**Standard-size digital servo**

**Who needs it**
- Makers of model cars and small robots, who steer wheels and move joints with standard 25-tooth horns.
- We sell them drive components made on our own lines. This servo joins that range at 200,000 a year, so new tooling is acceptable.

**Goals**
- Stall torque 1.99 N m at 6 V. Duty: 0.66 N m at 30% on-time, 0.37 N m without a pause.
- 60 degrees in 0.16 s (375 degrees a second) at 6 V, unloaded.
- Travel 90 degrees each way. A stall against the end of travel must not damage the position sensing.
- Free play at the horn under 1.5 degrees.
- 100 N sideways on the output, together with stall.
- End points can be trimmed after assembly without disturbing the gears.

**Must fit**
- Bay opening 41 x 20.6 mm in thin plate; four M3 screws on 49.5 x 10 mm.
- Horn: standard 25-tooth spline, 5.9 mm across, M3 centre screw.
- Receiver: three-way 2.54 mm plug in the order ground, supply, signal; 4.8 to 6 V; neutral pulse 1,520 microseconds.

**Limits**
- Room below the mounting face 30 mm, above it 19 mm, horn excluded. Length over the mounting ears 63 mm.
- Mass up to 65 g.
- Lead at least 230 mm outside the case.
- A flat of at least 9 x 14 mm for the customer's label, visible when installed.

**Environment**
- Air from -10 to 55 °C, dust, knocks. No water resistance is asked.

**Cost**
- Factory cost up to 7 US dollars, lead included.

# The design

Sizes are in mm. Heights are taken from the mounting face, which is also the deck that carries the gears.

**1. What stall does to the output**
- 1.99 N m on a gear of 8.5 pitch radius is 1.99 / 0.0085 = 234 N at the teeth, or 249 N with the 20 degree pressure angle.
- The 100 N side load acts 2 below the spline's tip and adds to this.

**2. A brushed motor and a ratio of 277**
- The bay leaves room for a motor 16 across and 18 long. A brushed one of that size gives 9 mN m at stall and 17,300 rpm.
- Torque asks for 1.99 / (0.009 x 0.8) = 276:1, with 80% efficiency assumed. Speed asks for 17,300 / 62.5 = 277:1.
- A brushless motor would wear less, but it needs a three-phase driver. The cost aim rules it out.

**3. Four meshes folded onto three axes**
- Three meshes would need 6.5:1 each. The last, at module 0.5 with a 12-tooth pinion, would have a 78-tooth wheel 39 across. The bay is 20.6 wide.
- Four meshes do it: 60/10 x 48/10 x 34/10 x 34/12 = 277.
- In one row their centres would span 3 x 8.8 + 11.5 = 37.9, and motor and output gear would bring that to about 55. So gears 1 and 3 share a centre pin, and gear 2 turns above the motor.
- Gear 2 is a hollow drum over a fixed hood. The hood carries the outer pin, and the motor pinion turns inside it.

**4. Steel teeth, sized by their place in the train**
- The output gear is 17.7 across, with about 0.2 to the cover's wall. Its mesh overlaps by 3.5, so tooth stress is 234 / (3.5 x 0.5 x 0.3) = 450 MPa, with 0.3 as form factor. The third wheel's mesh is worse: 109 / (1.5 x 0.4 x 0.3) = 606 MPa. That rules out plastic teeth and calls for case-hardened 16MnCr5.
- The first wheel carries only 0.05 / 0.0075 = 7 N. It is 42CrMo4, left unhardened so that it stays flat.
- The toothed ends of pinions 1 to 3 are pressed into notches in their wheels. The teeth carry the torque, and the 0.03 press only holds the pieces together.

**5. The lower bearing inside the output gear**
- A bearing under the gear would lift the output by 2.7, to 19.8 above the mounting face. The limit is 19. Sunk into the gear, it leaves the output at 17.1.
- The bearing centres are 6.7 apart. The upper one (6 x 10 x 2.5) carries 100 x 11.15/6.7 + 249 x 1.3/6.7 = 215 N against a static rating of 218 N. The lower one (6 x 13 x 3.5) carries about 270 N of 440 N.
- The upper outer ring is pressed into the cover. The other rings slide on with 0.01 play, so the gears lift out by hand.

**6. Pins in brass bushes**
- Gears 1 to 3 turn on ground pins of 1.585 in 1.6 bores.
- At stall the lower centre bush takes 126 N, which bends the centre pin at about 126 x 3.9 / 0.391 = 1,260 MPa or more. So the pins are hardened to 60 HRC; to be tested.
- The upper centre bush takes (234 x 5.65 + 109 x 8.6) / 10.4 = 217 N. It is 3.7 across, which puts 217 / (3.7 x 1.4) = 42 MPa on the nylon. The 3.2 bush used in the other three places would put 62 MPa there.

**7. Position read at the output, stops in the cover**
- A potentiometer under the deck reads the output itself, through an acetal coupler without play. A magnetic sensor would cost more.
- Its track is 220 degrees. A steel lug on the output gear meets blocks in the cover at 100 degrees each way, so stall never reaches the sensor.
- A stall against them would press the lug with 1.99 / 0.00635 = 313 N on 2.1 x 1.95, or 76 MPa. That alone would put 313 x 4.28/6.7 = 200 N on the upper bearing, and the side load can add 166 N, against its rating of 218 N.
- So beyond 90 degrees the controller cuts all drive toward the stop and brakes the motor by shorting it. The rotor, of about 0.93 g cm², then slows with a time constant of 9.3e-8 x 1,812 / 0.009 = 0.019 s. From full speed the output runs on by about 375 x 0.019 = 7 degrees, of the 10 there are. A heavy arm on the horn runs on further; how heavy it may be has to be worked out.

**8. A three-part nylon case**
- An aluminium middle would shed heat better, but it needs machined seats. The cost aim decides for PA6-GF30 throughout.
- Two soft silicone pads, 10 wide and 16 high, fill the gaps between the motor and the long walls. At 2 W/(m K) the pair takes 0.00094 / (2 x 2 x 0.00016) = 1.5 K/W, where air would take about 110. The nylon behind them still takes about 17.
- The body is 40.5 x 20.2 at its widest. Four 1.7 x 32 screws run from the bottom cover through the middle case and form their own threads in the top cover.
- Seats may lie 0.06 off their place. The two slow meshes have 0.04 / (2 tan 20°) = 0.055 of inward room, and the two fast ones have more.

**9. Board at the bottom, one lead out**
- The board lies at the lower seam, soldered to the motor's tags. Its programming pads face down, so trimming needs only the bottom cover off.
- A thermistor lets the controller turn the drive down from 80 °C, and a stall is cut after 2 s.
- The 265 lead leaves through a TPE grommet. Sensor wires are looped so that the board can lie beside the case. No cable crosses a moving joint.

**Making, at 200,000 a year**
- Case parts, grommet and coupler: injection moulded, with draft on the deep walls.
- Output gear: metal injection moulded, because a spline hob would run into the bearing journal 0.9 below. Bearing seats are ground, and the gear is nickel plated.
- First wheel: metal injection moulded with its fine teeth and notches.
- Pinions 1 to 3, third wheel and drum: turned, hobbed and case-hardened; the wheels are also broached.
- Motor pinion: cut from drawn brass pinion wire. Bushes: turned brass.
- Control board: two-sided FR4, etched and reflowed. Label: die-cut PET.
- Bought: motor, heat pads, potentiometer, bearings, pins, screws, lead and plug.

**Assembly**
1. Press the bushes into deck and cover, the pinions into their wheels, the upper bearing into the cover and the coupler into the output gear.
2. Fit the potentiometer from below and screw it fast.
3. Slide gear 1 in sideways under the hood; drop in both pins.
4. Raise the motor, with its pinion bonded on and its two heat pads stuck to its sides, and drive its two screws from above.
5. Solder lead and sensor wires to the board; seat board and grommet; solder the motor tags.
6. Fit gear 2, the lower bearing, the output gear with its lug toward the lead, then gear 3, which overlaps both neighbours.
7. Grease, close the top cover, program and trim, close the bottom cover, drive the case screws, label and test.

**Check against the brief**
- Stall torque: to be tested; 0.009 x 277 x 0.8 = 1.99 N m rests on the assumed efficiency and a full 6 V. The lead alone drops 0.53 x 0.053 x 3.1 = 0.09 V, or 1.5%, and the bridge adds to it, so the motor must be that much stronger.
- Duty: missed in the hottest air until the heat pads are proven; below that to be tested. 0.37 N m puts 0.58² x 1.94 = 0.65 W into the cold motor, and 0.65 x 1.23 = 0.8 W at 80 °C, where copper resists 23% more. At an estimated 50 K/W without the pads that is 40 K, so the controller would step in above about 40 °C. 0.66 N m at 30% on-time heats it about as much. For 55 °C the pads must bring the 50 down to (80 - 55) / 0.8 = 31 K/W. No sum shows that yet, and it is to be measured in such air before release. They add to the cost, and if they fall short, the dearer aluminium middle has to be reconsidered.
- Speed: to be tested; 0.16 s at steady speed, without the start or the train's drag, so the motor needs some speed in hand too.
- Travel: met, 90 degrees each way.
- Stall at the end of travel: the sensor is kept out of the load path. The nylon blocks are to be tested; there is no slip clutch.
- Free play: to be tested; estimated at 1 degree.
- Side load with stall: missed by 2 N at -10 °C, otherwise to be tested. Beyond 90 degrees the controller's cut-off leaves the upper bearing only the side load's 166 N, against its rating of 218 N; this, with 100 N on the spline, and any knock that remains are to be tested. Between the stops that bearing has only 3 N in hand, and at -10 °C, where copper resists 12% less, stall brings it to 166 + 48 x 1.13 = 220 N. The controller must cap the current, or a stronger bearing go in. The ears are unproven; their stress is to be worked out.
- Trimming: to be tested. The four screws that free the bottom cover also clamp the top one, which must be held down meanwhile. Changing the motor does need the top cover and gears off, since its screws lie under gear 2.
- Bay and screws: met, with 0.2 a side across and 0.25 at each end. The grommet stands 5 off the wall, so the servo goes in tilted, lead end first. The bevelled far end needs 40.7 of the 41. The 4.2 holes, 9.5 apart, take M3 screws at 10 with 0.6 - 0.25 = 0.35 to spare.
- Horn and plug: met, 25 teeth on 5.9 with an M3 thread; three sockets at 2.54, wired black, red, white. Supply and pulse: to be tested.
- Room: met, 27.1 of 30 below, 17.1 of 19 above, 56.4 of 63 over the ears.
- Mass: met, 56.3 g of 65.
- Lead: met, about 259 outside the wall for the 230 asked.
- Label: met, 10.4 x 16.1 on top, for 9 x 14.
- Temperature, dust and knocks: to be tested. Moist nylon swells and opens the meshes; the motor's mesh may then run louder in some servos. A few servos will have a tight mesh, which the final test must find: 0.06 is more than 0.055, so the seats must be moulded closer or the teeth thinned.
- Third wheel's press fit: at its tightest it comes close to the hardened steel's limit; to be tested. If wheels crack, the gauged bands must be narrowed.
- Cost: not costed; parts and labour are to be added up against the 7 dollars before release. The brushed motor, potentiometer, nylon case, thread-forming screws and shared bush serve it.

design.py (build123d, millimetres) builds the pieces and their assembly, and ends with product, the parts list, where each made piece names the folder of its shop programs. Its other words: bodies: what moves as one, the first standing still; joins: how the copies of a body hold; joints: a tree, each at 0 in the pose drawn; stops: copies that meet at the end of a range; couples: gears, screws, belts and cables; cables: drawn only; order: each copy with the way it comes from, and how far; show: about six seconds of the product at work; yearly: how many are made in a year; spec: the ratings, loads, sizes and flows of such a product; drives: what moves each axis; tolerances: datums, sizes and fits that matter, by piece. Part 1 of 2:

FILE: design.py
"""Standard-size digital servo: a brushed motor drives a 25-tooth spline through four spur meshes, 277:1."""

import math
from typing import NamedTuple

from build123d import *


class Teeth(NamedTuple):
    module: float
    count: int
    shift: float
    tip_d: float

    @property
    def root_d(self):
        return self.module * (self.count - 2.5 + 2 * self.shift)


class Pinion(NamedTuple):
    teeth: Teeth
    length: float
    spigot_d: float  # the end that is turned down and pressed, teeth and all, into the wheel
    spigot_h: float
    notch_w: float  # of the wheel's notches, just wider than the teeth
    relieved: bool = False  # a flat wheel's bore may come out hard, so its notches have round reliefs for corners


class Bush(NamedTuple):
    d: float
    length: float


class Bearing(NamedTuple):
    d: float
    width: float
    inner_d: float  # outside of the inner ring
    outer_bore: float  # inside of the outer ring


UP = (Align.CENTER, Align.CENTER, Align.MIN)

# Case
length, width, corner_r = 40.5, 20.2, 0.5
bottom_h, case_h = 6.1, 21.0
deck_z = bottom_h + case_h
wall_draft, shut_draft = 0.6, 3.0
wall, deck_t, inside_r = 1.6, 2.0, 0.4
lip_l, lip_w, lip_t, lip_h = 38.4, 18.3, 0.9, 1.0
skirt_l, skirt_w, skirt_h = 38.7, 18.4, 0.8  # the lip that locates the bottom cover
lip_play, lip_end_play, skirt_play = 0.05, 0.1, 0.1  # a side; the upper lip registers the cover across, the pins and the bearing lengthwise
lead_in = 0.3
screw_dx, screw_dy = 35.4, 15.4
screw_d, screw_l, screw_point, screw_head_d, screw_head_h = 1.7, 32.0, 1.4, 3.2, 1.4
screw_clear_d, screw_pilot_d, screw_pilot_h = 2.0, 1.3, 7.6
column_r = 1.9

# Shafts, all on the middle plane
last_centres, centres = 11.5, 8.8
output_x = -10.1
centre_x = output_x + last_centres
motor_x = centre_x + centres
seat_zone = 0.125  # each shaft's seat lies within this circle, placed from the centre pin's seat in the same moulding
travel, stop_angle = 90, 100  # each way from neutral

# Gear train; heights are taken from the deck
pressure_angle, backlash = 20, 0.02
motor_teeth = Teeth(0.25, 10, 0.45, 3.2)
first_teeth = Teeth(0.25, 60, -0.4, 15.3)  # the two fast wheels are shifted in for room; their backlash hardly reaches the output
second_teeth = Teeth(0.3, 48, -0.15, 14.9)
third_teeth = Teeth(0.4, 34, -0.3, 14.15)
output_teeth = Teeth(0.5, 34, -0.25, 17.7)
first_pinion = Pinion(Teeth(0.3, 10, 0.4, 3.8), 3.05, 3.3, 1.1, 0.57)
second_pinion = Pinion(Teeth(0.4, 10, 0.3, 5.0), 4.1, 4.3, 2.1, 0.73)
third_pinion = Pinion(Teeth(0.5, 12, 0.25, 7.1), 5.5, 6.3, 1.55, 0.91, relieved=True)
motor_pinion_l, motor_pinion_z, motor_pinion_chamfer = 2.6, -0.8, 0.3
first_t, second_t, third_t, output_t = 1.0, 1.2, 1.5, 4.0
drum_d, drum_h, drum_chamfer = 10.1, 5.1, 0.4
drum_bore, drum_roof = 7.6, 1.9
notch_depth, notch_r, spigot_press = 0.3, 0.1, 0.03  # the notches in the wheels' bores key the pinions, and grip them by their floors
notch_relief_r, notch_pad_w = 0.2, 0.3  # the reliefs leave a pad of the floor between them
spigot_band, notch_band = 0.012, 0.015  # each way on the diameter, gauged after hardening
press = 0.02  # interference of the other pressed pieces
edge_break, end_play = 0.1, 0.05
pin_bore, pin_play, pin_chamfer, bore_chamfer = 1.6, 0.015, 0.2, 0.15  # gears and bushes are reamed H7; the play comes off the pins
pin_d = pin_bore - pin_play
hard_bore_band = 0.02  # a pinion's bore is gauged after hardening, and may be this much over
centre_pin_l, outer_pin_l = 11.9, 7.0  # the centre pin finds its bush first and turns the cover into line
pin_bush, bush_press = Bush(3.2, 1.5), 0.03  # knurled outside, the same either way up
centre_bush = Bush(3.7, 1.8)
first_z, second_z, output_z = 0.4, 4.9, 3.0
third_z = first_z + first_pinion.length + end_play
centre_pin_z, outer_pin_z = (z - end_play - pin_bush.length for z in (first_z, second_z))
top_bush_z = 9.1

# Output gear, from its underside; the spline is the standard 25T servo spline with an M3 horn screw
hub_d, hub_top, journal_top, neck_top, output_h = 7.2, 6.3, 9.0, 9.9, 14.1
neck_d, tip_chamfer, rim_chamfer = 5.1, 0.35, 0.2
spline_count, spline_d, spline_root_d, spline_land = 25, 5.9, 5.2, 0.14
horn_thread, horn_pitch, horn_thread_l, horn_drill_l, horn_sink_d = 3.0, 0.5, 5.0, 6.8, 3.6
vent_w, vent_h = 1.0, 1.4
lug_r, lug_l, lug_w, lug_top = 5.1, 2.5, 2.4, 6.2  # the stop lug
socket_l, socket_w, socket_r, socket_top = 5.0, 3.4, 0.8, 5.5
coupler_h, coupler_slot_l, coupler_relief, slot_lead_in = 2.4, 3.6, 0.15, 0.4

# Output bearings; at stall, with 100 N on the spline, the lower one carries 270 N and the upper one 215 N
lower_bearing = Bearing(13.0, 3.5, 8.0, 11.2)  # 686 open, static rating 440 N
upper_bearing = Bearing(10.0, 2.5, 7.2, 8.8)  # MR106, static rating 218 N
bearing_bore, bearing_play, lower_bearing_z, relief_h = 6.0, 0.01, 2.2, 0.2  # only the ring in the cover is pressed, the others slide on
journal_d, seat_d = bearing_bore - bearing_play, lower_bearing.d + bearing_play
seat_h = lower_bearing_z + lower_bearing.width - output_z
output_play = 0.1  # end play of the output between its bearings
upper_bearing_z = output_z + hub_top + output_play

# Deck
well_r, well_h, seat_boss_d = 8.2, 0.3, 5.6
gate_half = 7.95  # half the way through which gear 1 slides in between the bosses
hood_d, hood_back, hood_bore, hood_room = 5.8, 0.7, 3.9, 2.45  # narrower than the motor's pilot
boss_d, boss_bore = 7.8, 3.4
rib_t, well_wall_h, bulkhead_h = 1.0, 3.0, 4.5
bead_d, bead_dy, bead_crush = 0.6, 7.0, 0.04  # crush beads that grip the sensor

# Top cover, from the upper seam
cover_l, cover_w = 40.3, 20.0
ear_span, ear_t, ear_r = 56.4, 2.7, 2.0
mount_dx, mount_dy, mount_d, mount_slot = 49.5, 9.5, 4.2, 2.6  # for the standard servo bay, 41 x 20.6, and its M3 screws at 10 across
gusset_t, gusset_h, gusset_l, gusset_r = 0.8, 1.8, 7.9, 0.35
edge_r = 0.15
ejector_d, ejector_h = 2.3, 0.1
shoulder_h, shoulder_step = 9.2, 0.25
platform_r, platform_w, platform_end, platform_h, platform_blend = 10.1, 17.7, 14.9, 11.2, 2.0
frame_x, frame_h, tongue_r, tongue_blend = 1.6, 11.65, 2.2, 0.5
arc_r, arc_h = 6.7, 10.5
ring_d, ring_h, disc_d, disc_h, shaft_hole_d = 13.1, 12.6, 11.3, 12.9, 6.2
label_x, label_l, label_w, label_r, label_t, label_sink = 8.15, 10.4, 16.1, 0.8, 0.15, 0.25
cover_wall, gear_room_r, spine_w, spine_z = 1.3, 9.1, 6.6, 9.2
roof_t = 1.2
stop_r, stop_w, stop_l, stop_z = 5.1, 4.5, 3.3, 7.25

# Bottom cover
bottom_draft, bevel_side, bevel_end, bevel_h = 1.0, 1.3, 1.0, 4.0
recess_l, recess_w, recess_r, recess_h = 5.3, 5.2, 2.6, 1.9
dimple_x, dimple_d, dimple_h, pip_d, pip_h = 1.0, 2.8, 0.6, 1.3, 0.3
floor_t = 1.4

# Grommet and lead
lead_z, wire_d, lead_l = 5.1, 1.3, 265
flange_w, flange_h, flange_t, flange_r = 8.0, 5.0, 1.5, 0.5
snout_l, snout_root, snout_tip, snout_blend = 3.5, (6.0, 3.1), (5.2, 2.5), 0.35
neck_w, neck_h, collar_w, collar_h, collar_t = 5.8, 2.8, 7.0, 4.0, 0.9
neck_squeeze = 0.4  # the notches close the neck by this much, and it grips the lead
plug_l, plug_w, plug_h, plug_pitch = 14.0, 7.9, 2.6, 2.54  # JR servo plug

# Motor, sensor and board
motor_d, motor_l, motor_boss_d, motor_tail_d, motor_boss_h, pilot_play = 16.0, 18.0, 6.0, 5.0, 1.0, 0.03
pilot_band = 0.08  # the most play that the motor's boss may have in its pilot, which sets the first mesh
motor_shaft_d, motor_flat, retainer_play = 1.5, 0.6, 0.02  # the flat, from the axis, drives the pinion, and its end seats it
motor_screw_d, motor_screw_l, motor_screw_dy, motor_screw_sink = 1.6, 3.0, 11.0, 0.8
motor_key_x, motor_key_d, motor_key_h = 5.5, 1.4, 0.8  # a peg under the deck enters a hole in the motor's face, which sets its polarity
armature_d, armature_l, air_gap, commutator_d, commutator_l = 11.6, 9.5, 0.25, 4.0, 3.4
tag_d, tag_l, tag_dy = 1.0, 2.0, 12.4
heat_pad_w, heat_pad_end = 10.0, 1.0  # the pads stop short of the motor's ends
pot_a, pot_h, pot_bush_d, pot_bush_h, pot_shaft_d = 11.0, 5.0, 5.0, 2.5, 3.0
pot_peg_at, pot_peg_d, pot_peg_h = (-3.9, -3.9), 1.5, 1.5  # the sensor's locating peg lets it in one way only
blade_t, blade_z, blade_top = 1.5, 5.9, 8.2
pot_boss, pot_play, pot_nip = 4.2, 0.15, 0.05  # the boss stops short by the nip, so the screw clamps the sensor as it seats
pot_screw_d, pot_screw_l, pot_pilot_d, pot_flange_d, pot_flange_t = 2.0, 5.0, 1.55, 7.0, 0.5
pot_screw_x = output_x + (pot_a + pot_boss) / 2 + pot_play
pot_lug_x, pot_lug_l, pot_pitch = output_x - 4.6, 2.0, 2.5
board_x0, board_x1, board_w, board_t, board_z, board_play = -17.3, 18.3, 16.5, 0.8, 6.0, 0.2
board_notch_r, board_hole_d, tag_hole_d, lead_hole_d, pot_hole_d = 2.3, 5.4, 1.3, 1.0, 0.7
ledge_xs, ledge_w = (-13.0, -1.6), 0.9
lead_pads = [(-14.5, k * 2.0) for k in (-1, 0, 1)]
pot_pads = [(-11.6 - k * 2.0, 6.3) for k in (-1, 0, 1)]
tag_pads = [(motor_x, k * tag_dy / 2) for k in (-1, 1)]


def level(z):
    return Plane.XY.offset(z)


def polar(r, angle):
    return r * math.cos(angle), r * math.sin(angle)


def half_tooth(teeth, r):
    """Half the angle that an involute tooth takes up at radius r."""
    alpha = math.radians(pressure_angle)
    pitch_r = teeth.module * teeth.count / 2
    thickness = teeth.module * (math.pi / 2 + 2 * teeth.shift * math.tan(alpha)) - backlash
    beta = math.acos(min(1, pitch_r * math.cos(alpha) / r))
    return thickness / (2 * pitch_r) + math.tan(alpha) - alpha - math.tan(beta) + beta


def gear_outline(teeth):
    """Involute teeth with rounded roots, one tooth on +x."""
    foot, tip, pitch = teeth.root_d / 2 + teeth.module / 4, teeth.tip_d / 2, 2 * math.pi / teeth.count
    radii = [foot + (tip - foot) * k / 5 for k in range(6)]
    with BuildSketch() as outline:
        with BuildLine():
            for k in range(teeth.count):
                rise, fall = ([polar(r, k * pitch + side * half_tooth(teeth, r)) for r in radii] for side in (-1, 1))
                Spline(*rise)
                ThreePointArc(rise[-1], polar(tip, k * pitch), fall[-1])
                Spline(*fall[::-1])
                ThreePointArc(fall[0], polar(teeth.root_d / 2, (k + 0.5) * pitch), polar(foot, (k + 1) * pitch - half_tooth(teeth, foot)))
        make_face()
    return outline.sketch


def notch_floor(pinion):
    return (pinion.spigot_d - spigot_press) / 2


def notched_bore(pinion):
    """A wheel's bore: one notch for each tooth of the pinion's spigot. The round tip bears on the middle of the floor, away from its corners."""
    with BuildSketch() as bore:
        Circle(pinion.spigot_d / 2 - notch_depth)
        with PolarLocations(notch_floor(pinion), pinion.teeth.count):
            RectangleRounded(2 * notch_depth, pinion.notch_w, notch_r, align=(Align.MAX, Align.CENTER))
        if pinion.relieved:
            Circle(notch_floor(pinion), mode=Mode.INTERSECT)
            with PolarLocations(notch_floor(pinion), pinion.teeth.count), GridLocations(0, notch_pad_w + 2 * notch_relief_r, 1, 2):
                Circle(notch_relief_r)
    return bore.sketch


def spline_corners():
    pitch, land = 2 * math.pi / spline_count, spline_land / spline_d
    corners = [(spline_d / 2, -land), (spline_d / 2, land), (spline_root_d / 2, pitch / 2 - land / 2), (spline_root_d / 2, pitch / 2 + land / 2)]
    return [polar(r, k * pitch + a) for k in range(spline_count) for r, a in corners]


def turned(points):
    """Half the section of a round piece, from (diameter, z) corners."""
    with BuildSketch(Plane.XZ) as section:
        Polygon(*[(d / 2, z) for d, z in points], align=None)
    return section.sketch


def corner_blocks(r):
    """Plan of the four blocks that tie the screw holes to the corners of the case."""
    reach = 8
    with BuildSketch() as blocks:
        with GridLocations(screw_dx - 2 * r + reach, screw_dy - 2 * r + reach, 2, 2):
            RectangleRounded(reach, reach, r)
    return blocks.sketch


def drafted(plan, height, angle=wall_draft, blend=0):
    """A plan extruded up or down, its sides leaning in by the angle and its far edges blended."""
    prisms = []
    for face in plan.faces():
        with BuildPart() as prism:
            extrude(face, amount=height, dir=(0, 0, 1))
            draft(prism.faces().filter_by(Plane.XY, reverse=True), Plane(face.center(), z_dir=(0, 0, height)), angle)
            if blend:
                fillet(prism.faces().sort_by(Axis((0, 0, 0), (0, 0, height)))[-1].edges(), blend)
        prisms.append(prism.solid())
    return Part(prisms)


def hood_window():
    """The opening in the hood toward gear 1. The core forms it through the motor's pilot, which stays a full ring."""
    with BuildPart() as window:
        with BuildSketch(level(case_h - deck_t), mode=Mode.PRIVATE) as plan:
            with Locations((motor_x, 0)):
                Circle(hood_d / 2 + (deck_t - well_h) * math.tan(math.radians(shut_draft)))
        add(drafted(plan.sketch, deck_t + hood_room, shut_draft))
        split(bisect_by=Plane((centre_x + gate_half, 0, case_h + hood_room), z_dir=(1, 0, math.tan(math.radians(wall_draft)))), keep=Keep.BOTTOM)
    return window.part


def peg(d, long):
    """A round peg on z = 0 with a lead-in at its tip."""
    with BuildPart() as part:
        revolve(turned([(0, 0), (d, 0), (d, long - lead_in), (d - lead_in, long), (0, long)]), Axis.Z)
    return part.part


def make_middle_case():
    ceiling = case_h - deck_t
    board_top = board_z + board_t - bottom_h
    with BuildPart() as case:
        with BuildSketch(mode=Mode.PRIVATE) as plan:
            RectangleRounded(length, width, corner_r)
        add(drafted(plan.sketch, case_h))
        with BuildSketch(mode=Mode.PRIVATE) as plan:
            RectangleRounded(skirt_l, skirt_w, corner_r)
        add(drafted(plan.sketch, -skirt_h, shut_draft))
        with BuildSketch(level(case_h)):
            RectangleRounded(lip_l, lip_w, corner_r)
            with BuildSketch(mode=Mode.SUBTRACT):
                Rectangle(lip_l - 2 * lip_t, lip_w - 2 * lip_t)
                add(corner_blocks(column_r), mode=Mode.SUBTRACT)
        extrude(amount=lip_h)
        fillet(case.faces().sort_by(Axis.Z)[-1].outer_wire().edges(), lead_in)

        # Room for motor, sensor and board, with the ledges that the board lies against
        with BuildSketch(level(-skirt_h), mode=Mode.PRIVATE) as plan:
            Rectangle(length - 2 * wall, width - 2 * wall)
            add(corner_blocks(column_r), mode=Mode.SUBTRACT)
        add(drafted(plan.sketch, skirt_h + ceiling, blend=inside_r), mode=Mode.SUBTRACT)
        with BuildSketch(level(ceiling), mode=Mode.PRIVATE) as plan:
            with Locations(*[(x, side * (width / 2 - wall - 0.2)) for x in ledge_xs for side in (-1, 1)]):
                Rectangle(rib_t + 0.3, 2 * ledge_w)
        add(drafted(plan.sketch, board_top - ceiling))

        # Bulkhead under the centre pin, and the sensor's well with its crush beads, peg hole and screw boss
        with BuildSketch(level(ceiling), mode=Mode.PRIVATE) as plan:
            with Locations((motor_x - motor_d / 2 - 0.9, 0)):
                Rectangle(rib_t + 0.3, width - 2 * wall + 1)
        add(drafted(plan.sketch, -bulkhead_h))
        with BuildSketch(level(ceiling), mode=Mode.PRIVATE) as plan:
            with Locations((output_x, 0)), GridLocations(pot_a + rib_t + 2 * pot_play, 0, 2, 1):
                Rectangle(rib_t, pot_a - 3)
        add(drafted(plan.sketch, -well_wall_h))
        with Locations((output_x, 0, ceiling)), GridLocations(pot_a + bead_d - 2 * bead_crush, bead_dy, 2, 2):
            add(peg(bead_d, well_wall_h - lead_in), rotation=(180, 0, 0))
        with Locations((output_x, 0, case_h)), Locations(pot_peg_at):
            Hole(pot_peg_d / 2 + 0.05, deck_t)
        with BuildSketch(level(ceiling), mode=Mode.PRIVATE) as plan:
            with Locations((pot_screw_x, 0)):
                Rectangle(pot_boss, pot_boss)
        add(drafted(plan.sketch, pot_nip - pot_h))
        with BuildSketch(level(ceiling - pot_h)):
            with Locations((pot_screw_x, 0)):
                Circle(pot_pilot_d / 2)
        extrude(amount=pot_screw_l + 0.6, mode=Mode.SUBTRACT)

        # Well for gear 1, with the seat of the centre pin
        with BuildSketch(level(case_h)):
            with Locations((centre_x, 0)):
                Circle(well_r)
        extrude(amount=-well_h, mode=Mode.SUBTRACT)
        with Locations((centre_x, 0, case_h - well_h)):
            Cylinder(seat_boss_d / 2, well_h + first_z - 0.15, align=UP)

        # Hood over the motor pinion, which carries the outer pin, and the motor's pilot, key and screws
        with BuildSketch(level(case_h - well_h), mode=Mode.PRIVATE) as plan:
            with Locations((motor_x + hood_back / 2, 0)):
                SlotCenterToCenter(hood_back, hood_d)
        add(drafted(plan.sketch, well_h + second_z - 0.15, shut_draft))
        add(hood_window(), mode=Mode.SUBTRACT)
        with Locations((motor_x, 0, ceiling)):
            add(motor_pilot(), mode=Mode.SUBTRACT)
            Cone(hood_bore / 2 + 0.05, hood_bore / 2, deck_t + hood_room, align=UP, mode=Mode.SUBTRACT)
        with Locations((motor_x + motor_key_x, 0, ceiling)):
            add(peg(motor_key_d, motor_key_h), rotation=(180, 0, 0))
        with Locations((centre_x, 0, case_h + centre_pin_z), (motor_x, 0, case_h + outer_pin_z)):
            add(bush_pocket(pin_bush), mode=Mode.SUBTRACT)
        with Locations((motor_x, 0, case_h)), GridLocations(0, motor_screw_dy, 1, 2):
            CounterBoreHole(motor_screw_d / 2 + 0.1, motor_screw_d + 0.15, motor_screw_sink, deck_t)

        # Hollow boss for the lower bearing and the sensor's shaft
        with Locations((output_x, 0, case_h)):
            add(bearing_boss())
        with Locations((output_x, 0, ceiling)):
            Cone(pot_bush_d / 2 + 0.05, pot_bush_d / 2 + 0.01, pot_bush_h + 0.3, align=UP, mode=Mode.SUBTRACT)
            Cone(boss_bore / 2 + 0.1, boss_bore / 2, deck_t + lower_bearing_z + lower_bearing.width, align=UP, mode=Mode.SUBTRACT)

        # Screw holes, cored from both ends, and the notch for the grommet
        with GridLocations(screw_dx, screw_dy, 2, 2):
            add(screw_way(), mode=Mode.SUBTRACT)
        add(grommet_notch(1).moved(Location((0, 0, lead_z - bottom_h))), mode=Mode.SUBTRACT)
    return case.part


def bush_pocket(bush):
    bore, depth = bush.d - bush_press, bush.length - 0.1
    with BuildPart() as pocket:
        revolve(turned([(0, 0), (bore, 0), (bore, depth - 0.2), (bush.d + 0.2, depth), (0, depth)]), Axis.Z)
    return pocket.part


def motor_pilot():
    bore, depth = motor_boss_d + pilot_play, motor_boss_h + 0.1
    with BuildPart() as pilot:
        revolve(turned([(0, 0), (bore + 2 * lead_in, 0), (bore, lead_in), (bore, depth), (0, depth)]), Axis.Z)
    return pilot.part


def bearing_boss():
    top = lower_bearing_z + lower_bearing.width - 0.1
    with BuildPart() as boss:
        revolve(turned([(0, -well_h), (boss_d, -well_h), (boss_d - 0.1, lower_bearing_z), (journal_d, lower_bearing_z),
                        (journal_d, top - lead_in), (journal_d - 2 * lead_in, top), (0, top)]), Axis.Z)
        split(bisect_by=Plane((last_centres - gate_half, 0, 0), z_dir=(1, 0, math.tan(math.radians(wall_draft)))), keep=Keep.BOTTOM)
    return boss.part


def screw_way():
    mouth = screw_clear_d + 0.22
    with BuildPart() as way:
        revolve(turned([(0, -skirt_h), (mouth, -skirt_h), (screw_clear_d, case_h / 2), (mouth, case_h + lip_h), (0, case_h + lip_h)]), Axis.Z)
    return way.part


def grommet_notch(way):
    """The notch in the end wall about the lead's axis: closed above (1) or below (-1), and flaring toward its open side."""
    flare = neck_h * math.tan(math.radians(shut_draft))
    with BuildPart() as notch:
        with BuildSketch(Plane.YZ.offset(-length / 2 + wall + 0.5)):
            Polygon((-neck_w / 2, way * neck_h / 2), (neck_w / 2, way * neck_h / 2), (neck_w / 2 + flare, -way * neck_h / 2), (-neck_w / 2 - flare, -way * neck_h / 2), align=None)
        extrude(amount=wall + 20, dir=(-1, 0, 0))
    return notch.part


def gusset():
    """A rib with a rounded crest that runs out on the ear, from its root at x = 0."""
    with BuildPart() as rib:
        with BuildSketch(Plane.XZ):
            Polygon((0, ear_t / 2), (gusset_l, ear_t / 2), (gusset_l, ear_t - 0.05), (0, ear_t + gusset_h), align=None)
        extrude(amount=gusset_t / 2, both=True)
        fillet(rib.faces().sort_by(Axis.Z)[-1].edges().filter_by(Plane.XZ), gusset_r)
    return rib.part


def make_top_cover():
    ledge = shoulder_h - shoulder_step
    ceiling, roof_z = shoulder_h - roof_t, platform_h - roof_t
    bearing_top = upper_bearing_z + upper_bearing.width
    with BuildPart() as cover:
        # Shoulder and platform, trimmed together by the drafted side walls
        Box(length + 2, width + 2, ledge, align=UP)
        with BuildSketch(level(ledge)):
            RectangleRounded(cover_l - 2 * shoulder_step - 0.2, cover_w - 2 * shoulder_step - 0.2, corner_r / 2)
        extrude(amount=shoulder_step)
        with BuildSketch(level(ledge), mode=Mode.PRIVATE) as plan:
            with Locations((output_x, 0)):
                Circle(platform_r)
                Rectangle(platform_end - output_x, platform_w, align=(Align.MIN, Align.CENTER))
            fillet([v for v in plan.vertices() if output_x < v.X < centre_x], platform_blend)
        add(drafted(plan.sketch, frame_h - ledge, 2 * wall_draft))
        with BuildSketch(mode=Mode.PRIVATE) as plan:
            RectangleRounded(cover_l, cover_w, corner_r)
        add(drafted(plan.sketch, disc_h), mode=Mode.INTERSECT)

        # Label frame with its tongue, the arc behind it, and the stepped ring round the shaft
        with BuildSketch(level(platform_h)) as plan:
            with Locations((frame_x, 0)):
                Rectangle(length, length, align=(Align.MAX, Align.CENTER))
                Circle(tongue_r, mode=Mode.SUBTRACT)
            fillet([v for v in plan.vertices() if math.isclose(abs(v.Y), tongue_r)], tongue_blend)
        extrude(amount=1, mode=Mode.SUBTRACT)
        fillet(cover.faces().sort_by(Axis.Z)[-1].edges(), edge_r)
        with BuildSketch(level(frame_h)):
            with Locations((label_x, 0)):
                RectangleRounded(label_l + 0.2, label_w + 0.2, label_r / 2)
        extrude(amount=-label_sink, mode=Mode.SUBTRACT)
        with BuildSketch(level(shoulder_h), mode=Mode.PRIVATE) as plan:
            with Locations((motor_x, 0)):
                Circle(arc_r)
        add(drafted(plan.sketch, arc_h - shoulder_h, 2 * wall_draft, edge_r))
        for d, top in ((ring_d, ring_h), (disc_d, disc_h)):
            with BuildSketch(level(platform_h), mode=Mode.PRIVATE) as plan:
                with Locations((output_x, 0)):
                    Circle(d / 2)
            add(drafted(plan.sketch, top - platform_h, 2 * wall_draft, edge_r))

        # Ears with slotted holes and gussets
        with BuildSketch(mode=Mode.PRIVATE) as plan:
            RectangleRounded(ear_span, cover_w, ear_r)
        add(drafted(plan.sketch, ear_t, blend=edge_r))
        with BuildSketch():
            with GridLocations(mount_dx, mount_dy, 2, 2):
                Circle(mount_d / 2)
            with GridLocations(ear_span, mount_dy, 2, 2):
                Rectangle(ear_span - mount_dx, mount_slot)
        extrude(amount=ear_t, mode=Mode.SUBTRACT)
        with PolarLocations(cover_l / 2 - 0.2, 2):
            add(gusset())
        with GridLocations(mount_dx, 0, 2, 1):
            Cylinder(ejector_d / 2, ejector_h, align=UP, mode=Mode.SUBTRACT)

        # Rebate for the lip with its lead-in, and the rooms of the gears
        with BuildSketch():
            RectangleRounded(lip_l + 2 * lip_end_play, lip_w + 2 * lip_play, corner_r)
        extrude(amount=lip_h + lip_end_play, mode=Mode.SUBTRACT)
        chamfer(cover.faces().sort_by(Axis.Z)[0].inner_wires().sort_by(SortBy.LENGTH)[-1].edges(), lead_in)
        with BuildSketch(mode=Mode.PRIVATE) as plan:
            with Locations((output_x, 0)):
                Rectangle(cover_l / 2 - cover_wall - output_x, cover_w - 2 * cover_wall, align=(Align.MIN, Align.CENTER))
            add(corner_blocks(column_r), mode=Mode.SUBTRACT)
            with Locations((output_x, 0)):
                Circle(gear_room_r)
        add(drafted(plan.sketch, ceiling, blend=inside_r), mode=Mode.SUBTRACT)
        with BuildSketch(level(ceiling), mode=Mode.PRIVATE) as plan:
            with Locations((output_x, 0)):
                Circle(gear_room_r - inside_r - 0.1)
                Rectangle(platform_end - cover_wall - output_x, platform_w - 2 * cover_wall, align=(Align.MIN, Align.CENTER))
        add(drafted(plan.sketch, roof_z - ceiling, blend=inside_r), mode=Mode.SUBTRACT)

        # Spine that carries both pins, and the two stops, which the lug meets with its whole side
        with BuildSketch(level(spine_z)):
            with Locations((output_x, 0)):
                Rectangle(platform_end - 1 - output_x, spine_w, align=(Align.MIN, Align.CENTER))
        extrude(amount=roof_z - spine_z)
        with BuildSketch(level(stop_z)):
            with Locations(Location((output_x, 0), 180 - stop_angle)):
                with Locations((stop_r, -lug_w / 2)):
                    Rectangle(stop_w, stop_l, align=(Align.MIN, Align.MAX))
            mirror(about=Plane.XZ)
        extrude(amount=roof_z - stop_z)

        # Pocket of the upper bearing, seats of the bushes, and pilots for the case screws
        seat, relief_d = upper_bearing.d - press, upper_bearing.outer_bore
        bore = turned([(0, stop_z), (seat + lead_in, stop_z), (seat + lead_in, roof_z), (seat, roof_z + lead_in), (seat, bearing_top),
                       (relief_d, bearing_top), (relief_d, bearing_top + 0.1), (shaft_hole_d, bearing_top + 0.1), (shaft_hole_d, disc_h), (0, disc_h)])
        revolve(bore.moved(Location((output_x, 0, 0))), Axis((output_x, 0, 0), (0, 0, 1)), mode=Mode.SUBTRACT)
        for x, bush in ((centre_x, centre_bush), (motor_x, pin_bush)):
            with Locations(Location((x, 0, top_bush_z + bush.length), (180, 0, 0))):
                add(bush_pocket(bush), mode=Mode.SUBTRACT)
        with GridLocations(screw_dx, screw_dy, 2, 2):
            Cone(screw_pilot_d / 2 + 0.04, screw_pilot_d / 2 - 0.04, screw_pilot_h, align=UP, mode=Mode.SUBTRACT)
    return cover.part


def recess_plan(grow):
    """Plan of the four recesses for the screw heads, grown by a wall."""
    reach = 10
    with BuildSketch() as plan:
        with GridLocations(length - 2 * recess_l + reach, width - 2 * recess_w + reach, 2, 2):
            RectangleRounded(reach + 2 * grow, reach + 2 * grow, recess_r + grow)
    return plan.sketch


def make_bottom_cover():
    ledge = bottom_h - skirt_h - lip_play
    inside, step = width / 2 - wall, recess_h + 1.0
    with BuildPart() as cover:
        with BuildSketch(level(bottom_h), mode=Mode.PRIVATE) as plan:
            RectangleRounded(length, width, corner_r)
        add(drafted(plan.sketch, -bottom_h, bottom_draft))
        with BuildSketch(Plane.YZ):
            Polygon((width / 2 - bevel_side, 0), (width / 2, 0), (width / 2, bevel_h), align=None)
            mirror(about=Plane.YZ)
        extrude(amount=length, both=True, mode=Mode.SUBTRACT)
        with BuildSketch(Plane.XZ):
            Polygon((length / 2 - bevel_end, 0), (length / 2, 0), (length / 2, bevel_h), align=None)
            mirror(about=Plane.YZ)
        extrude(amount=width, both=True, mode=Mode.SUBTRACT)

        # Tray: rebate, room, and the blocks over the screw recesses
        with BuildSketch(level(bottom_h), mode=Mode.PRIVATE) as plan:
            RectangleRounded(skirt_l + 2 * skirt_play, skirt_w + 2 * skirt_play, corner_r)
        add(drafted(plan.sketch, ledge - bottom_h, shut_draft), mode=Mode.SUBTRACT)
        with BuildSketch(level(ledge), mode=Mode.PRIVATE) as plan:
            Rectangle(length - 2 * wall, 2 * inside)
            add(corner_blocks(column_r), mode=Mode.SUBTRACT)
        add(drafted(plan.sketch, step - ledge, bottom_draft), mode=Mode.SUBTRACT)
        with BuildSketch(level(step), mode=Mode.PRIVATE) as plan:
            Rectangle(length - 2 * wall - bevel_end, 2 * inside - bevel_side)
            add(recess_plan(1.0), mode=Mode.SUBTRACT)
        add(drafted(plan.sketch, floor_t - step, bottom_draft, inside_r), mode=Mode.SUBTRACT)

        # Ribs under the board
        with BuildSketch(level(floor_t), mode=Mode.PRIVATE) as plan:
            with Locations(*[(x, side * (inside - 0.5)) for x in ledge_xs for side in (-1, 1)]):
                Rectangle(rib_t + 0.1, 1.6)
        add(drafted(plan.sketch, ledge - floor_t))
        with BuildSketch(level(ledge)):
            with Locations(*[(x, side * (inside - 0.7)) for x in ledge_xs for side in (-1, 1)]):
                Rectangle(rib_t - 0.1, 1.0)
        extrude(amount=board_z - board_play - ledge)

        # Recesses and holes for the screws, the gate's dimple and the notch for the grommet
        add(drafted(recess_plan(0), recess_h, bottom_draft), mode=Mode.SUBTRACT)
        with GridLocations(screw_dx, screw_dy, 2, 2):
            Cone(screw_clear_d / 2, screw_clear_d / 2 + 0.1, bottom_h, align=UP, mode=Mode.SUBTRACT)
        with Locations((dimple_x, 0, 0)):
            Cylinder(dimple_d / 2, dimple_h, align=UP, mode=Mode.SUBTRACT)
        with Locations((dimple_x, 0, dimple_h - pip_h)):
            Cylinder(pip_d / 2, pip_h, align=UP)
        add(grommet_notch(-1).moved(Location((0, 0, lead_z))), mode=Mode.SUBTRACT)
    return cover.part


def make_label():
    with BuildPart() as label:
        with BuildSketch():
            RectangleRounded(label_l, label_w, label_r)
        extrude(amount=label_t)
    return label.part


def lead_passage():
    with BuildSketch(Plane.YZ) as passage:
        SlotOverall(3 * wire_d + 0.1, wire_d + 0.05)
    return passage.sketch


def make_grommet():
    """x = 0 is the outside of the end wall."""
    with BuildPart() as grommet:
        with BuildSketch(Plane.YZ):
            RectangleRounded(flange_w, flange_h, 1.0)
        extrude(amount=-flange_t)
        fillet(grommet.faces().sort_by(Axis.X)[0].edges(), flange_r)
        with BuildSketch(Plane.YZ.offset(-flange_t)):
            RectangleRounded(*snout_root, 0.8)
        with BuildSketch(Plane.YZ.offset(-flange_t - snout_l)):
            RectangleRounded(*snout_tip, 0.6)
        loft()
        fillet(grommet.faces().filter_by(Plane.YZ).sort_by(Axis.X)[1].inner_wires()[0].edges(), snout_blend)
        with BuildSketch(Plane.YZ):
            RectangleRounded(neck_w + neck_squeeze, neck_h + neck_squeeze, 0.3)
        extrude(amount=wall + 0.1)
        with BuildSketch(Plane.YZ.offset(wall + 0.1)):
            RectangleRounded(collar_w, collar_h, 0.8)
        extrude(amount=collar_t)
        extrude(lead_passage(), amount=flange_t + snout_l, both=True, mode=Mode.SUBTRACT)
    return grommet.part


def pinion_blank(pinion):
    """Corners of a pinion's outside, from its spigot end."""
    tip, spigot = pinion.teeth.tip_d, pinion.spigot_d
    return [(spigot - lead_in, 0), (spigot, lead_in), (spigot, pinion.spigot_h), (tip, pinion.spigot_h), (tip, pinion.length)]


def make_pinion(pinion):
    mouth, top = pin_bore + 2 * bore_chamfer, pinion.length
    with BuildPart() as part:
        revolve(turned([(pin_bore, bore_chamfer), (mouth, 0), *pinion_blank(pinion), (mouth, top), (pin_bore, top - bore_chamfer)]), Axis.Z)
        extrude(gear_outline(pinion.teeth._replace(tip_d=pinion.teeth.tip_d + 0.02)), amount=pinion.length, mode=Mode.INTERSECT)
    return part.part


def make_first_pinion():
    return make_pinion(first_pinion)


def make_second_pinion():
    return make_pinion(second_pinion)


def make_third_pinion():
    return make_pinion(third_pinion)


def flatted_bore():
    """The motor shaft's section, with room for the retaining compound."""
    with BuildSketch() as bore:
        Circle((motor_shaft_d + retainer_play) / 2)
        split(bisect_by=Plane.YZ.offset(motor_flat + retainer_play / 2), keep=Keep.BOTTOM)
    return bore.sketch


def make_motor_pinion():
    tip, top, c = motor_teeth.tip_d + 0.02, motor_pinion_l, motor_pinion_chamfer
    with BuildPart() as pinion:
        revolve(turned([(0, 0), (tip, 0), (tip, top - c), (tip - 2 * c, top), (0, top)]), Axis.Z)
        extrude(gear_outline(motor_teeth), amount=top, mode=Mode.INTERSECT)
        extrude(flatted_bore(), amount=top, mode=Mode.SUBTRACT)
    return pinion.part


def make_wheel(teeth, thickness, pinion):
    with BuildPart() as wheel:
        extrude(gear_outline(teeth), amount=thickness)
        extrude(notched_bore(pinion), amount=thickness, mode=Mode.SUBTRACT)
    return wheel.part


def make_first_wheel():
    return make_wheel(first_teeth, first_t, first_pinion)


def make_third_wheel():
    return make_wheel(third_teeth, third_t, third_pinion)


def make_drum_wheel():
    with BuildPart() as wheel:
        extrude(gear_outline(second_teeth), amount=second_t)
        Cylinder(drum_d / 2, drum_h, align=UP)
        chamfer(wheel.faces().sort_by(Axis.Z)[-1].edges(), drum_chamfer)
        Cylinder(drum_bore / 2, drum_h - drum_roof, align=UP, mode=Mode.SUBTRACT)
        extrude(notched_bore(second_pinion), amount=drum_h, mode=Mode.SUBTRACT)
    return wheel.part


def make_output_gear():
    tip, journal, seat, relief_d, c = output_teeth.tip_d + 0.02, journal_d, seat_d, lower_bearing.outer_bore, rim_chamfer
    with BuildPart() as gear:
        revolve(turned([(0, 0), (tip - 2 * c, 0), (tip, c), (tip, output_t - c), (tip - 2 * c, output_t), (0, output_t)]), Axis.Z)
        extrude(gear_outline(output_teeth), amount=output_t, mode=Mode.INTERSECT)
        add(spline_head())
        revolve(turned([(0, output_t), (hub_d, output_t), (hub_d, hub_top - edge_break), (hub_d - 2 * edge_break, hub_top), (journal, hub_top),
                        (journal, journal_top - lead_in), (journal - 2 * lead_in, journal_top), (neck_d, journal_top), (neck_d, neck_top), (0, neck_top)]), Axis.Z)
        with BuildSketch(level(output_t)):
            with Locations((-lug_r, 0)):
                RectangleRounded(lug_l, lug_w, rim_chamfer, align=(Align.MAX, Align.CENTER))
        extrude(amount=lug_top - output_t)

        # Seat of the lower bearing, and the coupler's socket with its vent
        revolve(turned([(0, 0), (seat + 2 * lead_in, 0), (seat, lead_in), (seat, seat_h), (relief_d, seat_h),
                        (relief_d, seat_h + relief_h), (0, seat_h + relief_h)]), Axis.Z, mode=Mode.SUBTRACT)
        with BuildSketch():
            RectangleRounded(socket_w, socket_l, socket_r)
        extrude(amount=socket_top, mode=Mode.SUBTRACT)
        extrude(vent_arch(), amount=hub_d, mode=Mode.SUBTRACT)

        # M3 for the horn screw
        core, floor = horn_thread - horn_pitch, output_h - horn_drill_l
        revolve(turned([(0, floor - 0.75), (core, floor), (core, output_h - horn_thread_l), (horn_thread, output_h - horn_thread_l),
                        (horn_thread, output_h - (horn_sink_d - horn_thread) / 2), (horn_sink_d, output_h), (0, output_h)]), Axis.Z, mode=Mode.SUBTRACT)
    return gear.part


def vent_arch():
    with BuildSketch(Plane.YZ) as arch:
        with Locations((0, output_t)):
            Rectangle(vent_w, vent_h - vent_w / 2, align=(Align.CENTER, Align.MIN))
        with Locations((0, output_t + vent_h - vent_w / 2)):
            Circle(vent_w / 2)
    return arch.sketch


def spline_head():
    with BuildPart() as head:
        with BuildSketch(level(neck_top)):
            Polygon(*spline_corners(), align=None)
        extrude(amount=output_h - neck_top)
        revolve(turned([(spline_d - 2 * tip_chamfer, output_h), (spline_d + 0.2, output_h - tip_chamfer - 0.1), (spline_d + 0.2, output_h)]), Axis.Z, mode=Mode.SUBTRACT)
    return head.part


def make_coupler():
    """Its corners grip the socket. Its sides are relieved, so that they spring on the sensor's blade: a push of about 15 N, and no play."""
    slot, mouth = blade_t - press, blade_t - press + 2 * slot_lead_in
    with BuildPart() as coupler:
        with BuildSketch():
            RectangleRounded(socket_w + 2 * press, socket_l + 2 * press, socket_r + press)
        extrude(amount=coupler_h)
        chamfer(coupler.edges().filter_by(Plane.XY), lead_in)
        with GridLocations(socket_w + 1 - 2 * coupler_relief, 0, 2, 1):
            Box(1, socket_l - 2 * socket_r, coupler_h, align=UP, mode=Mode.SUBTRACT)
        with BuildSketch(Plane.XZ):
            Polygon((0, 0), (mouth / 2, 0), (slot / 2, slot_lead_in), (slot / 2, coupler_h - slot_lead_in), (mouth / 2, coupler_h), (0, coupler_h), align=None)
            mirror(about=Plane.YZ)
        extrude(amount=coupler_slot_l / 2, both=True, mode=Mode.SUBTRACT)
    return coupler.part


def make_bush(size):
    with BuildPart() as bush:
        Cylinder(size.d / 2, size.length, align=UP)
        chamfer(bush.edges().filter_by(GeomType.CIRCLE), edge_break)
        Hole(pin_bore / 2)
        chamfer(bush.edges().filter_by(GeomType.CIRCLE).group_by(SortBy.RADIUS)[0], lead_in)
    return bush.part


def make_pin(long):
    with BuildPart() as pin:
        Cylinder(pin_d / 2, long, align=UP)
        chamfer(pin.edges().filter_by(GeomType.CIRCLE), pin_chamfer)
    return pin.part


def make_inner_ring(bearing):
    with BuildPart() as ring:
        Cylinder(bearing.inner_d / 2, bearing.width, align=UP)
        Hole(bearing_bore / 2)
        chamfer(ring.edges().filter_by(GeomType.CIRCLE).group_by(SortBy.RADIUS)[0], edge_break)
    return ring.part


def make_outer_ring(bearing):
    d, top, inner, bore = bearing
    web, c = 0.2, edge_break
    with BuildPart() as ring:
        revolve(turned([(inner + 0.1, web), (bore, web), (bore, 0), (d - 2 * c, 0), (d, c), (d, top - c),
                        (d - 2 * c, top), (bore, top), (bore, top - web), (inner + 0.1, top - web)]), Axis.Z)
    return ring.part


def make_motor():
    """z = 0 is the front face."""
    with BuildPart() as motor:
        with BuildSketch():
            Circle(motor_d / 2)
        extrude(amount=-motor_l)
        fillet(motor.edges().filter_by(GeomType.CIRCLE), 0.5)
        Cylinder(motor_boss_d / 2, motor_boss_h, align=UP)
        with Locations((0, 0, -motor_l - motor_boss_h)):
            Cylinder(motor_tail_d / 2, motor_boss_h, align=UP)
        with Locations((motor_key_x, 0)):
            Hole(motor_key_d / 2 + 0.05, motor_key_h + 0.5)
        with Locations((0, 0, -motor_l - tag_l)), GridLocations(0, tag_dy, 1, 2):
            Cylinder(tag_d / 2, tag_l, align=UP)
        Hole(motor_shaft_d / 2 + 0.02, motor_l + 0.5)
        with Locations((0, 0, 1 - motor_l)):
            Cylinder(armature_d / 2 + air_gap, motor_l - 1.5 - motor_screw_l, align=UP, mode=Mode.SUBTRACT)
        with GridLocations(0, motor_screw_dy, 1, 2):
            Hole(motor_screw_d / 2, motor_screw_l)
    return motor.part


def make_heat_pad():
    """As squeezed between the motor and a long wall of the case: hollow inside, flat outside. z = 0 is the motor's front face."""
    low, high = heat_pad_end - motor_l, -heat_pad_end
    outside = [(width / 2 - wall - (skirt_h + case_h - deck_t + z) * math.tan(math.radians(wall_draft)), z) for z in (low, high)]
    with BuildPart() as pad:
        with BuildSketch(Plane.YZ):
            Polygon((0, low), *outside, (0, high), align=None)
        extrude(amount=heat_pad_w / 2, both=True)
        Cylinder(motor_d / 2, 2 * motor_l, mode=Mode.SUBTRACT)
    return pad.part


def make_motor_rotor():
    """Flatted shaft, commutator and wound armature."""
    with BuildPart() as rotor:
        with Locations((0, 0, -motor_l - 0.4)):
            Cylinder(motor_shaft_d / 2, motor_l + 0.4 + deck_t + motor_pinion_z + motor_pinion_l, align=UP)
        chamfer(rotor.edges().filter_by(GeomType.CIRCLE), lead_in)
        with Locations((motor_flat, 0, deck_t + motor_pinion_z)):
            Box(motor_shaft_d, motor_shaft_d, motor_pinion_l, align=(Align.MIN, Align.CENTER, Align.MIN), mode=Mode.SUBTRACT)
        with Locations((0, 0, 1.3 - motor_l)):
            Cylinder(commutator_d / 2, commutator_l, align=UP)
        with BuildSketch(level(1.3 - motor_l + commutator_l)):
            Circle(armature_d / 2)
            with PolarLocations(armature_d / 2, 3):
                Rectangle(armature_d / 2, 1.2, mode=Mode.SUBTRACT)
        extrude(amount=armature_l)
    return rotor.part


def make_potentiometer():
    """z = 0 is the face that lies against the deck."""
    with BuildPart() as pot:
        with BuildSketch():
            RectangleRounded(pot_a, pot_a, 1.0)
        extrude(amount=-pot_h)
        add(peg(pot_bush_d, pot_bush_h))
        with Locations(pot_peg_at):
            add(peg(pot_peg_d, pot_peg_h))
        with Locations((pot_lug_x - output_x, 0, -pot_h - pot_lug_l)), GridLocations(0, pot_pitch, 1, 3):
            Box(0.3, 1.0, pot_lug_l, align=UP)
        Hole(pot_shaft_d / 2 + 0.025, pot_h - 1)
    return pot.part


def make_potentiometer_shaft():
    with BuildPart() as shaft:
        with Locations((0, 0, 1.05 - pot_h)):
            Cylinder(pot_shaft_d / 2, pot_h - 1.05 + deck_t + blade_top, align=UP)
        with Locations((0, 0, deck_t + blade_z)), GridLocations(blade_t + pot_shaft_d, 0, 2, 1):
            Box(pot_shaft_d, pot_shaft_d, blade_top, align=UP, mode=Mode.SUBTRACT)
        chamfer(shaft.faces().sort_by(Axis.Z)[-1].edges(), lead_in)
    return shaft.part


def board_outline():
    with BuildSketch() as outline:
        with Locations(((board_x0 + board_x1) / 2, 0)):
            Rectangle(board_x1 - board_x0, board_w)
        add(corner_blocks(board_notch_r), mode=Mode.SUBTRACT)
        with Locations((motor_x, 0)):
            Circle(board_hole_d / 2, mode=Mode.SUBTRACT)
    return outline.sketch


def make_board():
    with BuildPart() as board:
        extrude(board_outline(), amount=board_t)
        for pads, d in ((tag_pads, tag_hole_d), (lead_pads, lead_hole_d), (pot_pads, pot_hole_d)):
            with Locations(*pads):
                Hole(d / 2)
    return board.part


def make_screw(d, long, head_d, head_h, point):
    """Pan head with a cross recess; the shank points to -z."""
    with BuildPart() as screw:
        revolve(turned([(0, -long), (max(d - 2 * point, 0.4), -long), (d, point - long), (d, 0), (head_d, 0), (head_d, head_h), (0, head_h)]), Axis.Z)
        fillet(screw.faces().sort_by(Axis.Z)[-1].edges(), 0.45 * head_h)
        with BuildSketch(level(head_h)):
            Rectangle(1.1 * d, 0.25 * d)
            Rectangle(0.25 * d, 1.1 * d)
        extrude(amount=-0.6 * head_h, mode=Mode.SUBTRACT)
    return screw.part


def make_sensor_screw():
    with BuildPart() as screw:
        add(make_screw(pot_screw_d, pot_screw_l, 3.5, 1.8, 1.0))
        Cylinder(pot_flange_d / 2, pot_flange_t, align=UP)
    return screw.part


def make_plug():
    """The wires enter at x = 0; three sockets open toward +x, and two bevels key it."""
    with BuildPart() as plug:
        Box(plug_l, plug_w, plug_h, align=(Align.MIN, Align.CENTER, Align.MIN))
        chamfer(plug.edges().filter_by(Axis.X).group_by(Axis.Z)[-1], 0.6)
        with Locations((plug_l, 0, plug_h / 2)), GridLocations(0, plug_pitch, 1, 3):
            Box(12, 0.9, 0.9, mode=Mode.SUBTRACT)
        with Locations((plug_l / 2, 0, plug_h)), GridLocations(0, plug_pitch, 1, 3):
            Box(2.5, 1.4, 0.8, mode=Mode.SUBTRACT)
    return plug.part


def meshed(turn, wheel, pinion):
    """The turn of a pinion that puts its teeth in the gaps of a wheel turned so far."""
    return (180 - turn * wheel.count) / pinion.count


third_turn = meshed(0, output_teeth, third_pinion.teeth)
second_turn = meshed(third_turn, third_teeth, second_pinion.teeth)
first_turn = meshed(second_turn, second_teeth, first_pinion.teeth)
motor_turn = meshed(first_turn, first_teeth, motor_teeth)

coil_x, coil_r, coil_turns = -53.0, 11.2, 3
plug_x = lead_pads[0][0] - lead_l + 2 * math.pi * coil_r * coil_turns


def lead_wire(k, finish):
    """Its tinned end lies flat on a pad under the board, in line with the grommet."""
    y, out = k * wire_d, (-1, 0, 0)
    way = [((*lead_pads[k + 1], board_z - wire_d / 2), (-1, -0.2 * k, 0)), ((-length / 2 + wall + collar_t + 0.2, y, lead_z), out),
           ((-length / 2 - flange_t - snout_l, y, lead_z), out), ((coil_x, y, lead_z), out)]
    for step in range(1, 8 * coil_turns + 1):
        a, r = step * math.pi / 4, coil_r - y
        z = lead_z + (wire_d / 2 + 0.05 - lead_z) * step / (8 * coil_turns)
        way.append(((coil_x - r * math.sin(a), coil_r - r * math.cos(a), z), (-math.cos(a), math.sin(a), 0)))
    way.append(((plug_x, k * plug_pitch, plug_h / 2), out))
    return {"d": wire_d, "finish": finish, "through": [["case", list(at), list(heading)] for at, heading in way]}


def sensor_wire(k, finish):
    """From its lug to its pad in a loop, so that the board can be lifted out."""
    bend, loop_x = 3.0, -6.5
    y, (pad_x, pad_y), board_top = k * pot_pitch, pot_pads[k + 1], board_z + board_t
    lug_z, back_z = deck_z - deck_t - pot_h - pot_lug_l, board_top + bend + 1 + k
    loop_r = math.hypot(pad_y - y, lug_z - bend - back_z) / 2
    way = [((pot_lug_x, y, lug_z), BELOW), ((pot_lug_x + bend, y, lug_z - bend), (1, 0, 0)), ((loop_x, y, lug_z - bend), (1, 0, 0)),
           ((loop_x + loop_r, (y + pad_y) / 2, (lug_z - bend + back_z) / 2), (0, pad_y - y, back_z + bend - lug_z)),
           ((loop_x, pad_y, back_z), (-1, 0, 0)), ((pad_x, pad_y, board_top), BELOW)]
    return {"d": 0.8, "finish": finish, "through": [["case", list(at), list(heading)] for at, heading in way]}


def on_deck(x, z, turn=0, over=False):
    return Location((x, 0, deck_z + z), (0, 0, turn)) * Location((0, 0, 0), (180 * over, 0, 0))

if __name__ == "__main__":
    bush = make_bush(pin_bush)
    case_screw = make_screw(screw_d, screw_l, screw_head_d, screw_head_h, screw_point)
    motor_screw = make_screw(motor_screw_d, motor_screw_l, 3.2, 1.3, 0.2)
    heat_pad = make_heat_pad()
    third_top = third_z + third_pinion.length
    assembly = Compound(children=[
        Location((0, 0, bottom_h)) * make_middle_case(),  # Middle case-1
        on_deck(0, 0) * make_top_cover(),  # Top cover-1
        Location((0, 0, 0)) * make_bottom_cover(),  # Bottom cover-1
        on_deck(label_x, frame_h - label_sink) * make_label(),  # Label-1
        Location((-length / 2, 0, lead_z)) * make_grommet(),  # Grommet-1
        *[place * Location((0, 0, recess_h), (180, 0, 0)) * case_screw for place in GridLocations(screw_dx, screw_dy, 2, 2)],  # Case screw
        on_deck(output_x, output_z) * make_output_gear(),  # Output gear-1
        on_deck(output_x, output_z + socket_top - coupler_h) * make_coupler(),  # Coupler-1
        on_deck(output_x, upper_bearing_z) * make_inner_ring(upper_bearing),  # Bearing inner ring-1
        on_deck(output_x, upper_bearing_z) * make_outer_ring(upper_bearing),  # Bearing outer ring-1
        on_deck(output_x, lower_bearing_z) * make_inner_ring(lower_bearing),  # Lower bearing inner ring-1
        on_deck(output_x, lower_bearing_z) * make_outer_ring(lower_bearing),  # Lower bearing outer ring-1
        on_deck(centre_x, third_top, third_turn, over=True) * make_third_pinion(),  # Third pinion-1
        on_deck(centre_x, third_top - third_pinion.spigot_h, third_turn) * make_third_wheel(),  # Third wheel-1
        on_deck(motor_x, second_z, second_turn) * make_second_pinion(),  # Second pinion-1
        on_deck(motor_x, second_z + second_pinion.spigot_h - drum_h, second_turn) * make_drum_wheel(),  # Drum wheel-1
        on_deck(centre_x, first_z, first_turn) * make_first_pinion(),  # First pinion-1
        on_deck(centre_x, first_z + first_pinion.spigot_h - first_t, first_turn) * make_first_wheel(),  # First wheel-1
        on_deck(centre_x, centre_pin_z) * make_pin(centre_pin_l),  # Centre pin-1
        on_deck(motor_x, outer_pin_z) * make_pin(outer_pin_l),  # Outer pin-1
        *[on_deck(x, z) * bush for x, z in ((centre_x, centre_pin_z), (motor_x, outer_pin_z), (motor_x, top_bush_z))],  # Pin bush
        on_deck(centre_x, top_bush_z) * make_bush(centre_bush),  # Centre bush-1
        on_deck(motor_x, -deck_t) * make_motor(),  # Motor-1
        on_deck(motor_x, -deck_t, motor_turn) * make_motor_rotor(),  # Motor rotor-1
        on_deck(motor_x, motor_pinion_z, motor_turn) * make_motor_pinion(),  # Motor pinion-1
        *[on_deck(motor_x, -deck_t, turn) * heat_pad for turn in (0, 180)],  # Heat pad
        *[place * on_deck(motor_x, -motor_screw_sink) * motor_screw for place in GridLocations(0, motor_screw_dy, 1, 2)],  # Motor screw, thread lock
        on_deck(output_x, -deck_t) * make_potentiometer(),  # Potentiometer-1
        on_deck(output_x, -deck_t) * make_potentiometer_shaft(),  # Potentiometer shaft-1
        on_deck(pot_screw_x, -deck_t - pot_h, over=True) * make_sensor_screw(),  # Sensor screw-1
        Location((0, 0, board_z)) * make_board(),  # Control board-1
        Location((plug_x, 0, 0), (0, 0, 180)) * make_plug(),  # Plug-1
    ])

ABOVE, BELOW = [0, 0, 1], [0, 0, -1]
BEARING = "ball bearing MR106 6 x 10 x 2.5"
LOWER_BEARING = "ball bearing 686 open, 6 x 13 x 3.5"
MOTOR = "brushed DC motor 16 x 18, 6 V 3.1 A at stall, 9 mN m, 17300 rpm, flatted shaft"
SENSOR = "potentiometer 5 kohm, 220 degrees, 11 mm, flatted shaft, locating peg"
CASE = {"material": "PA6-GF30", "finish": "#3a3a3a plastic"}
GEAR = {"material": "case-hardening steel 16MnCr5", "finish": "steel"}


def put(copies, way, far):
    return {"put": copies, "from": way, "travel": far}


def hinge(name, x, z, **more):
    return {"name": name, "type": "hinge", "on": "case", "moves": name, "at": [x, 0, deck_z + z], "axis": ABOVE, **more}


def mesh(follows, drive, pinion, wheel, between):
    return {"follows": follows, "drive": drive, "ratio": -wheel.count / pinion.count, "between": between}


def pinion_bands(pinion):
    bore, spigot = [pin_bore / 2, 0, pinion.length / 2], [pinion.spigot_d / 2, 0, pinion.spigot_h / 2]
    return {"general": "ISO 2768-fH", "datums": [bore, [pin_bore / 2 + lead_in, 0, pinion.length]],
            "features": [{"at": bore, "size": [0, hard_bore_band]}, {"at": spigot, "size": [-spigot_band, spigot_band], "position": 0.03}]}


def notch_bands(pinion, top, deep):
    land = [*polar(pinion.spigot_d / 2 - notch_depth, math.pi / pinion.teeth.count), top - deep / 2]
    band = {"size": [-notch_band, notch_band]} if pinion.relieved else {"place": notch_band / 2}
    return {"general": "ISO 2768-fH", "datums": [[pinion.teeth.tip_d / 2, 0, top], land],
            "features": [{"at": [notch_floor(pinion), 0, top - deep / 2], **band}]}


def seat_bands(seam_z, centre_z, outer_z, output, *more):
    """The seats of the gears, from the seam, the centre pin's seat and the output's."""
    seam, centre, outer = [0, (lip_w + width) / 4, seam_z], [centre_x, 0, seam_z + centre_z], [motor_x, 0, seam_z + outer_z]
    return {"datums": [seam, centre, output], "features": [{"at": output, "position": seat_zone}, {"at": outer, "position": seat_zone}, *more]}


product = {
    "name": "Standard-size digital servo",
    "yearly": 200000,
    "pieces": {
        "Middle case": {"folder": "middle_case", **CASE},
        "Top cover": {"folder": "top_cover", **CASE},
        "Bottom cover": {"folder": "bottom_cover", **CASE},
        "Label": {"folder": "label", "material": "PET", "finish": "#1450c8 plastic"},
        "Grommet": {"folder": "grommet", "material": "TPE", "finish": "black rubber"},
        "Output gear": {"folder": "output_gear", **GEAR, "finish": "nickel"},
        "Third pinion": {"folder": "third_pinion", **GEAR},
        "Third wheel": {"folder": "third_wheel", **GEAR},
        "Second pinion": {"folder": "second_pinion", **GEAR},
        "Drum wheel": {"folder": "drum_wheel", **GEAR},
        "First pinion": {"folder": "first_pinion", **GEAR},
        "First wheel": {"folder": "first_wheel", **GEAR, "material": "alloy steel 42CrMo4"},
        "Motor pinion": {"folder": "motor_pinion", "material": "brass C360", "finish": "brass"},
        "Pin bush": {"folder": "pin_bush", "material": "brass C360", "finish": "brass"},
        "Centre bush": {"folder": "centre_bush", "material": "brass C360", "finish": "brass"},
        "Coupler": {"folder": "coupler", "material": "acetal (POM)", "finish": "white plastic"},
        "Control board": {"folder": "control_board", "material": "FR4", "finish": "green plastic"},
        "Case screw": {"bought": "TAPPING 1.7x32", "finish": "blackened steel"},
        "Sensor screw": {"bought": "flanged pan-head tapping screw PWA 2 x 5, flange 7", "material": "steel", "finish": "zinc steel",
                         "threads": [{"male": True, "d": pot_screw_d, "pitch": -0.8, "from": [0, 0, 0], "to": [0, 0, -pot_screw_l]}]},
        "Motor screw, thread lock": {"bought": "ISO7045 M1.6x3"},
        "Centre pin": {"bought": f"hardened and ground pin {pin_d:g} h5 x {centre_pin_l}, 60 HRC", "material": "bearing steel 100Cr6", "finish": "steel"},
        "Outer pin": {"bought": f"hardened and ground pin {pin_d:g} h5 x {outer_pin_l}, 60 HRC", "material": "bearing steel 100Cr6", "finish": "steel"},
        "Bearing inner ring": {"bought": BEARING, "material": "bearing steel 100Cr6", "finish": "steel", "grams": 0.2},
        "Bearing outer ring": {"bought": BEARING, "material": "bearing steel 100Cr6", "finish": "steel", "grams": 0.45},
        "Lower bearing inner ring": {"bought": LOWER_BEARING, "material": "bearing steel 100Cr6", "finish": "steel", "grams": 0.55},
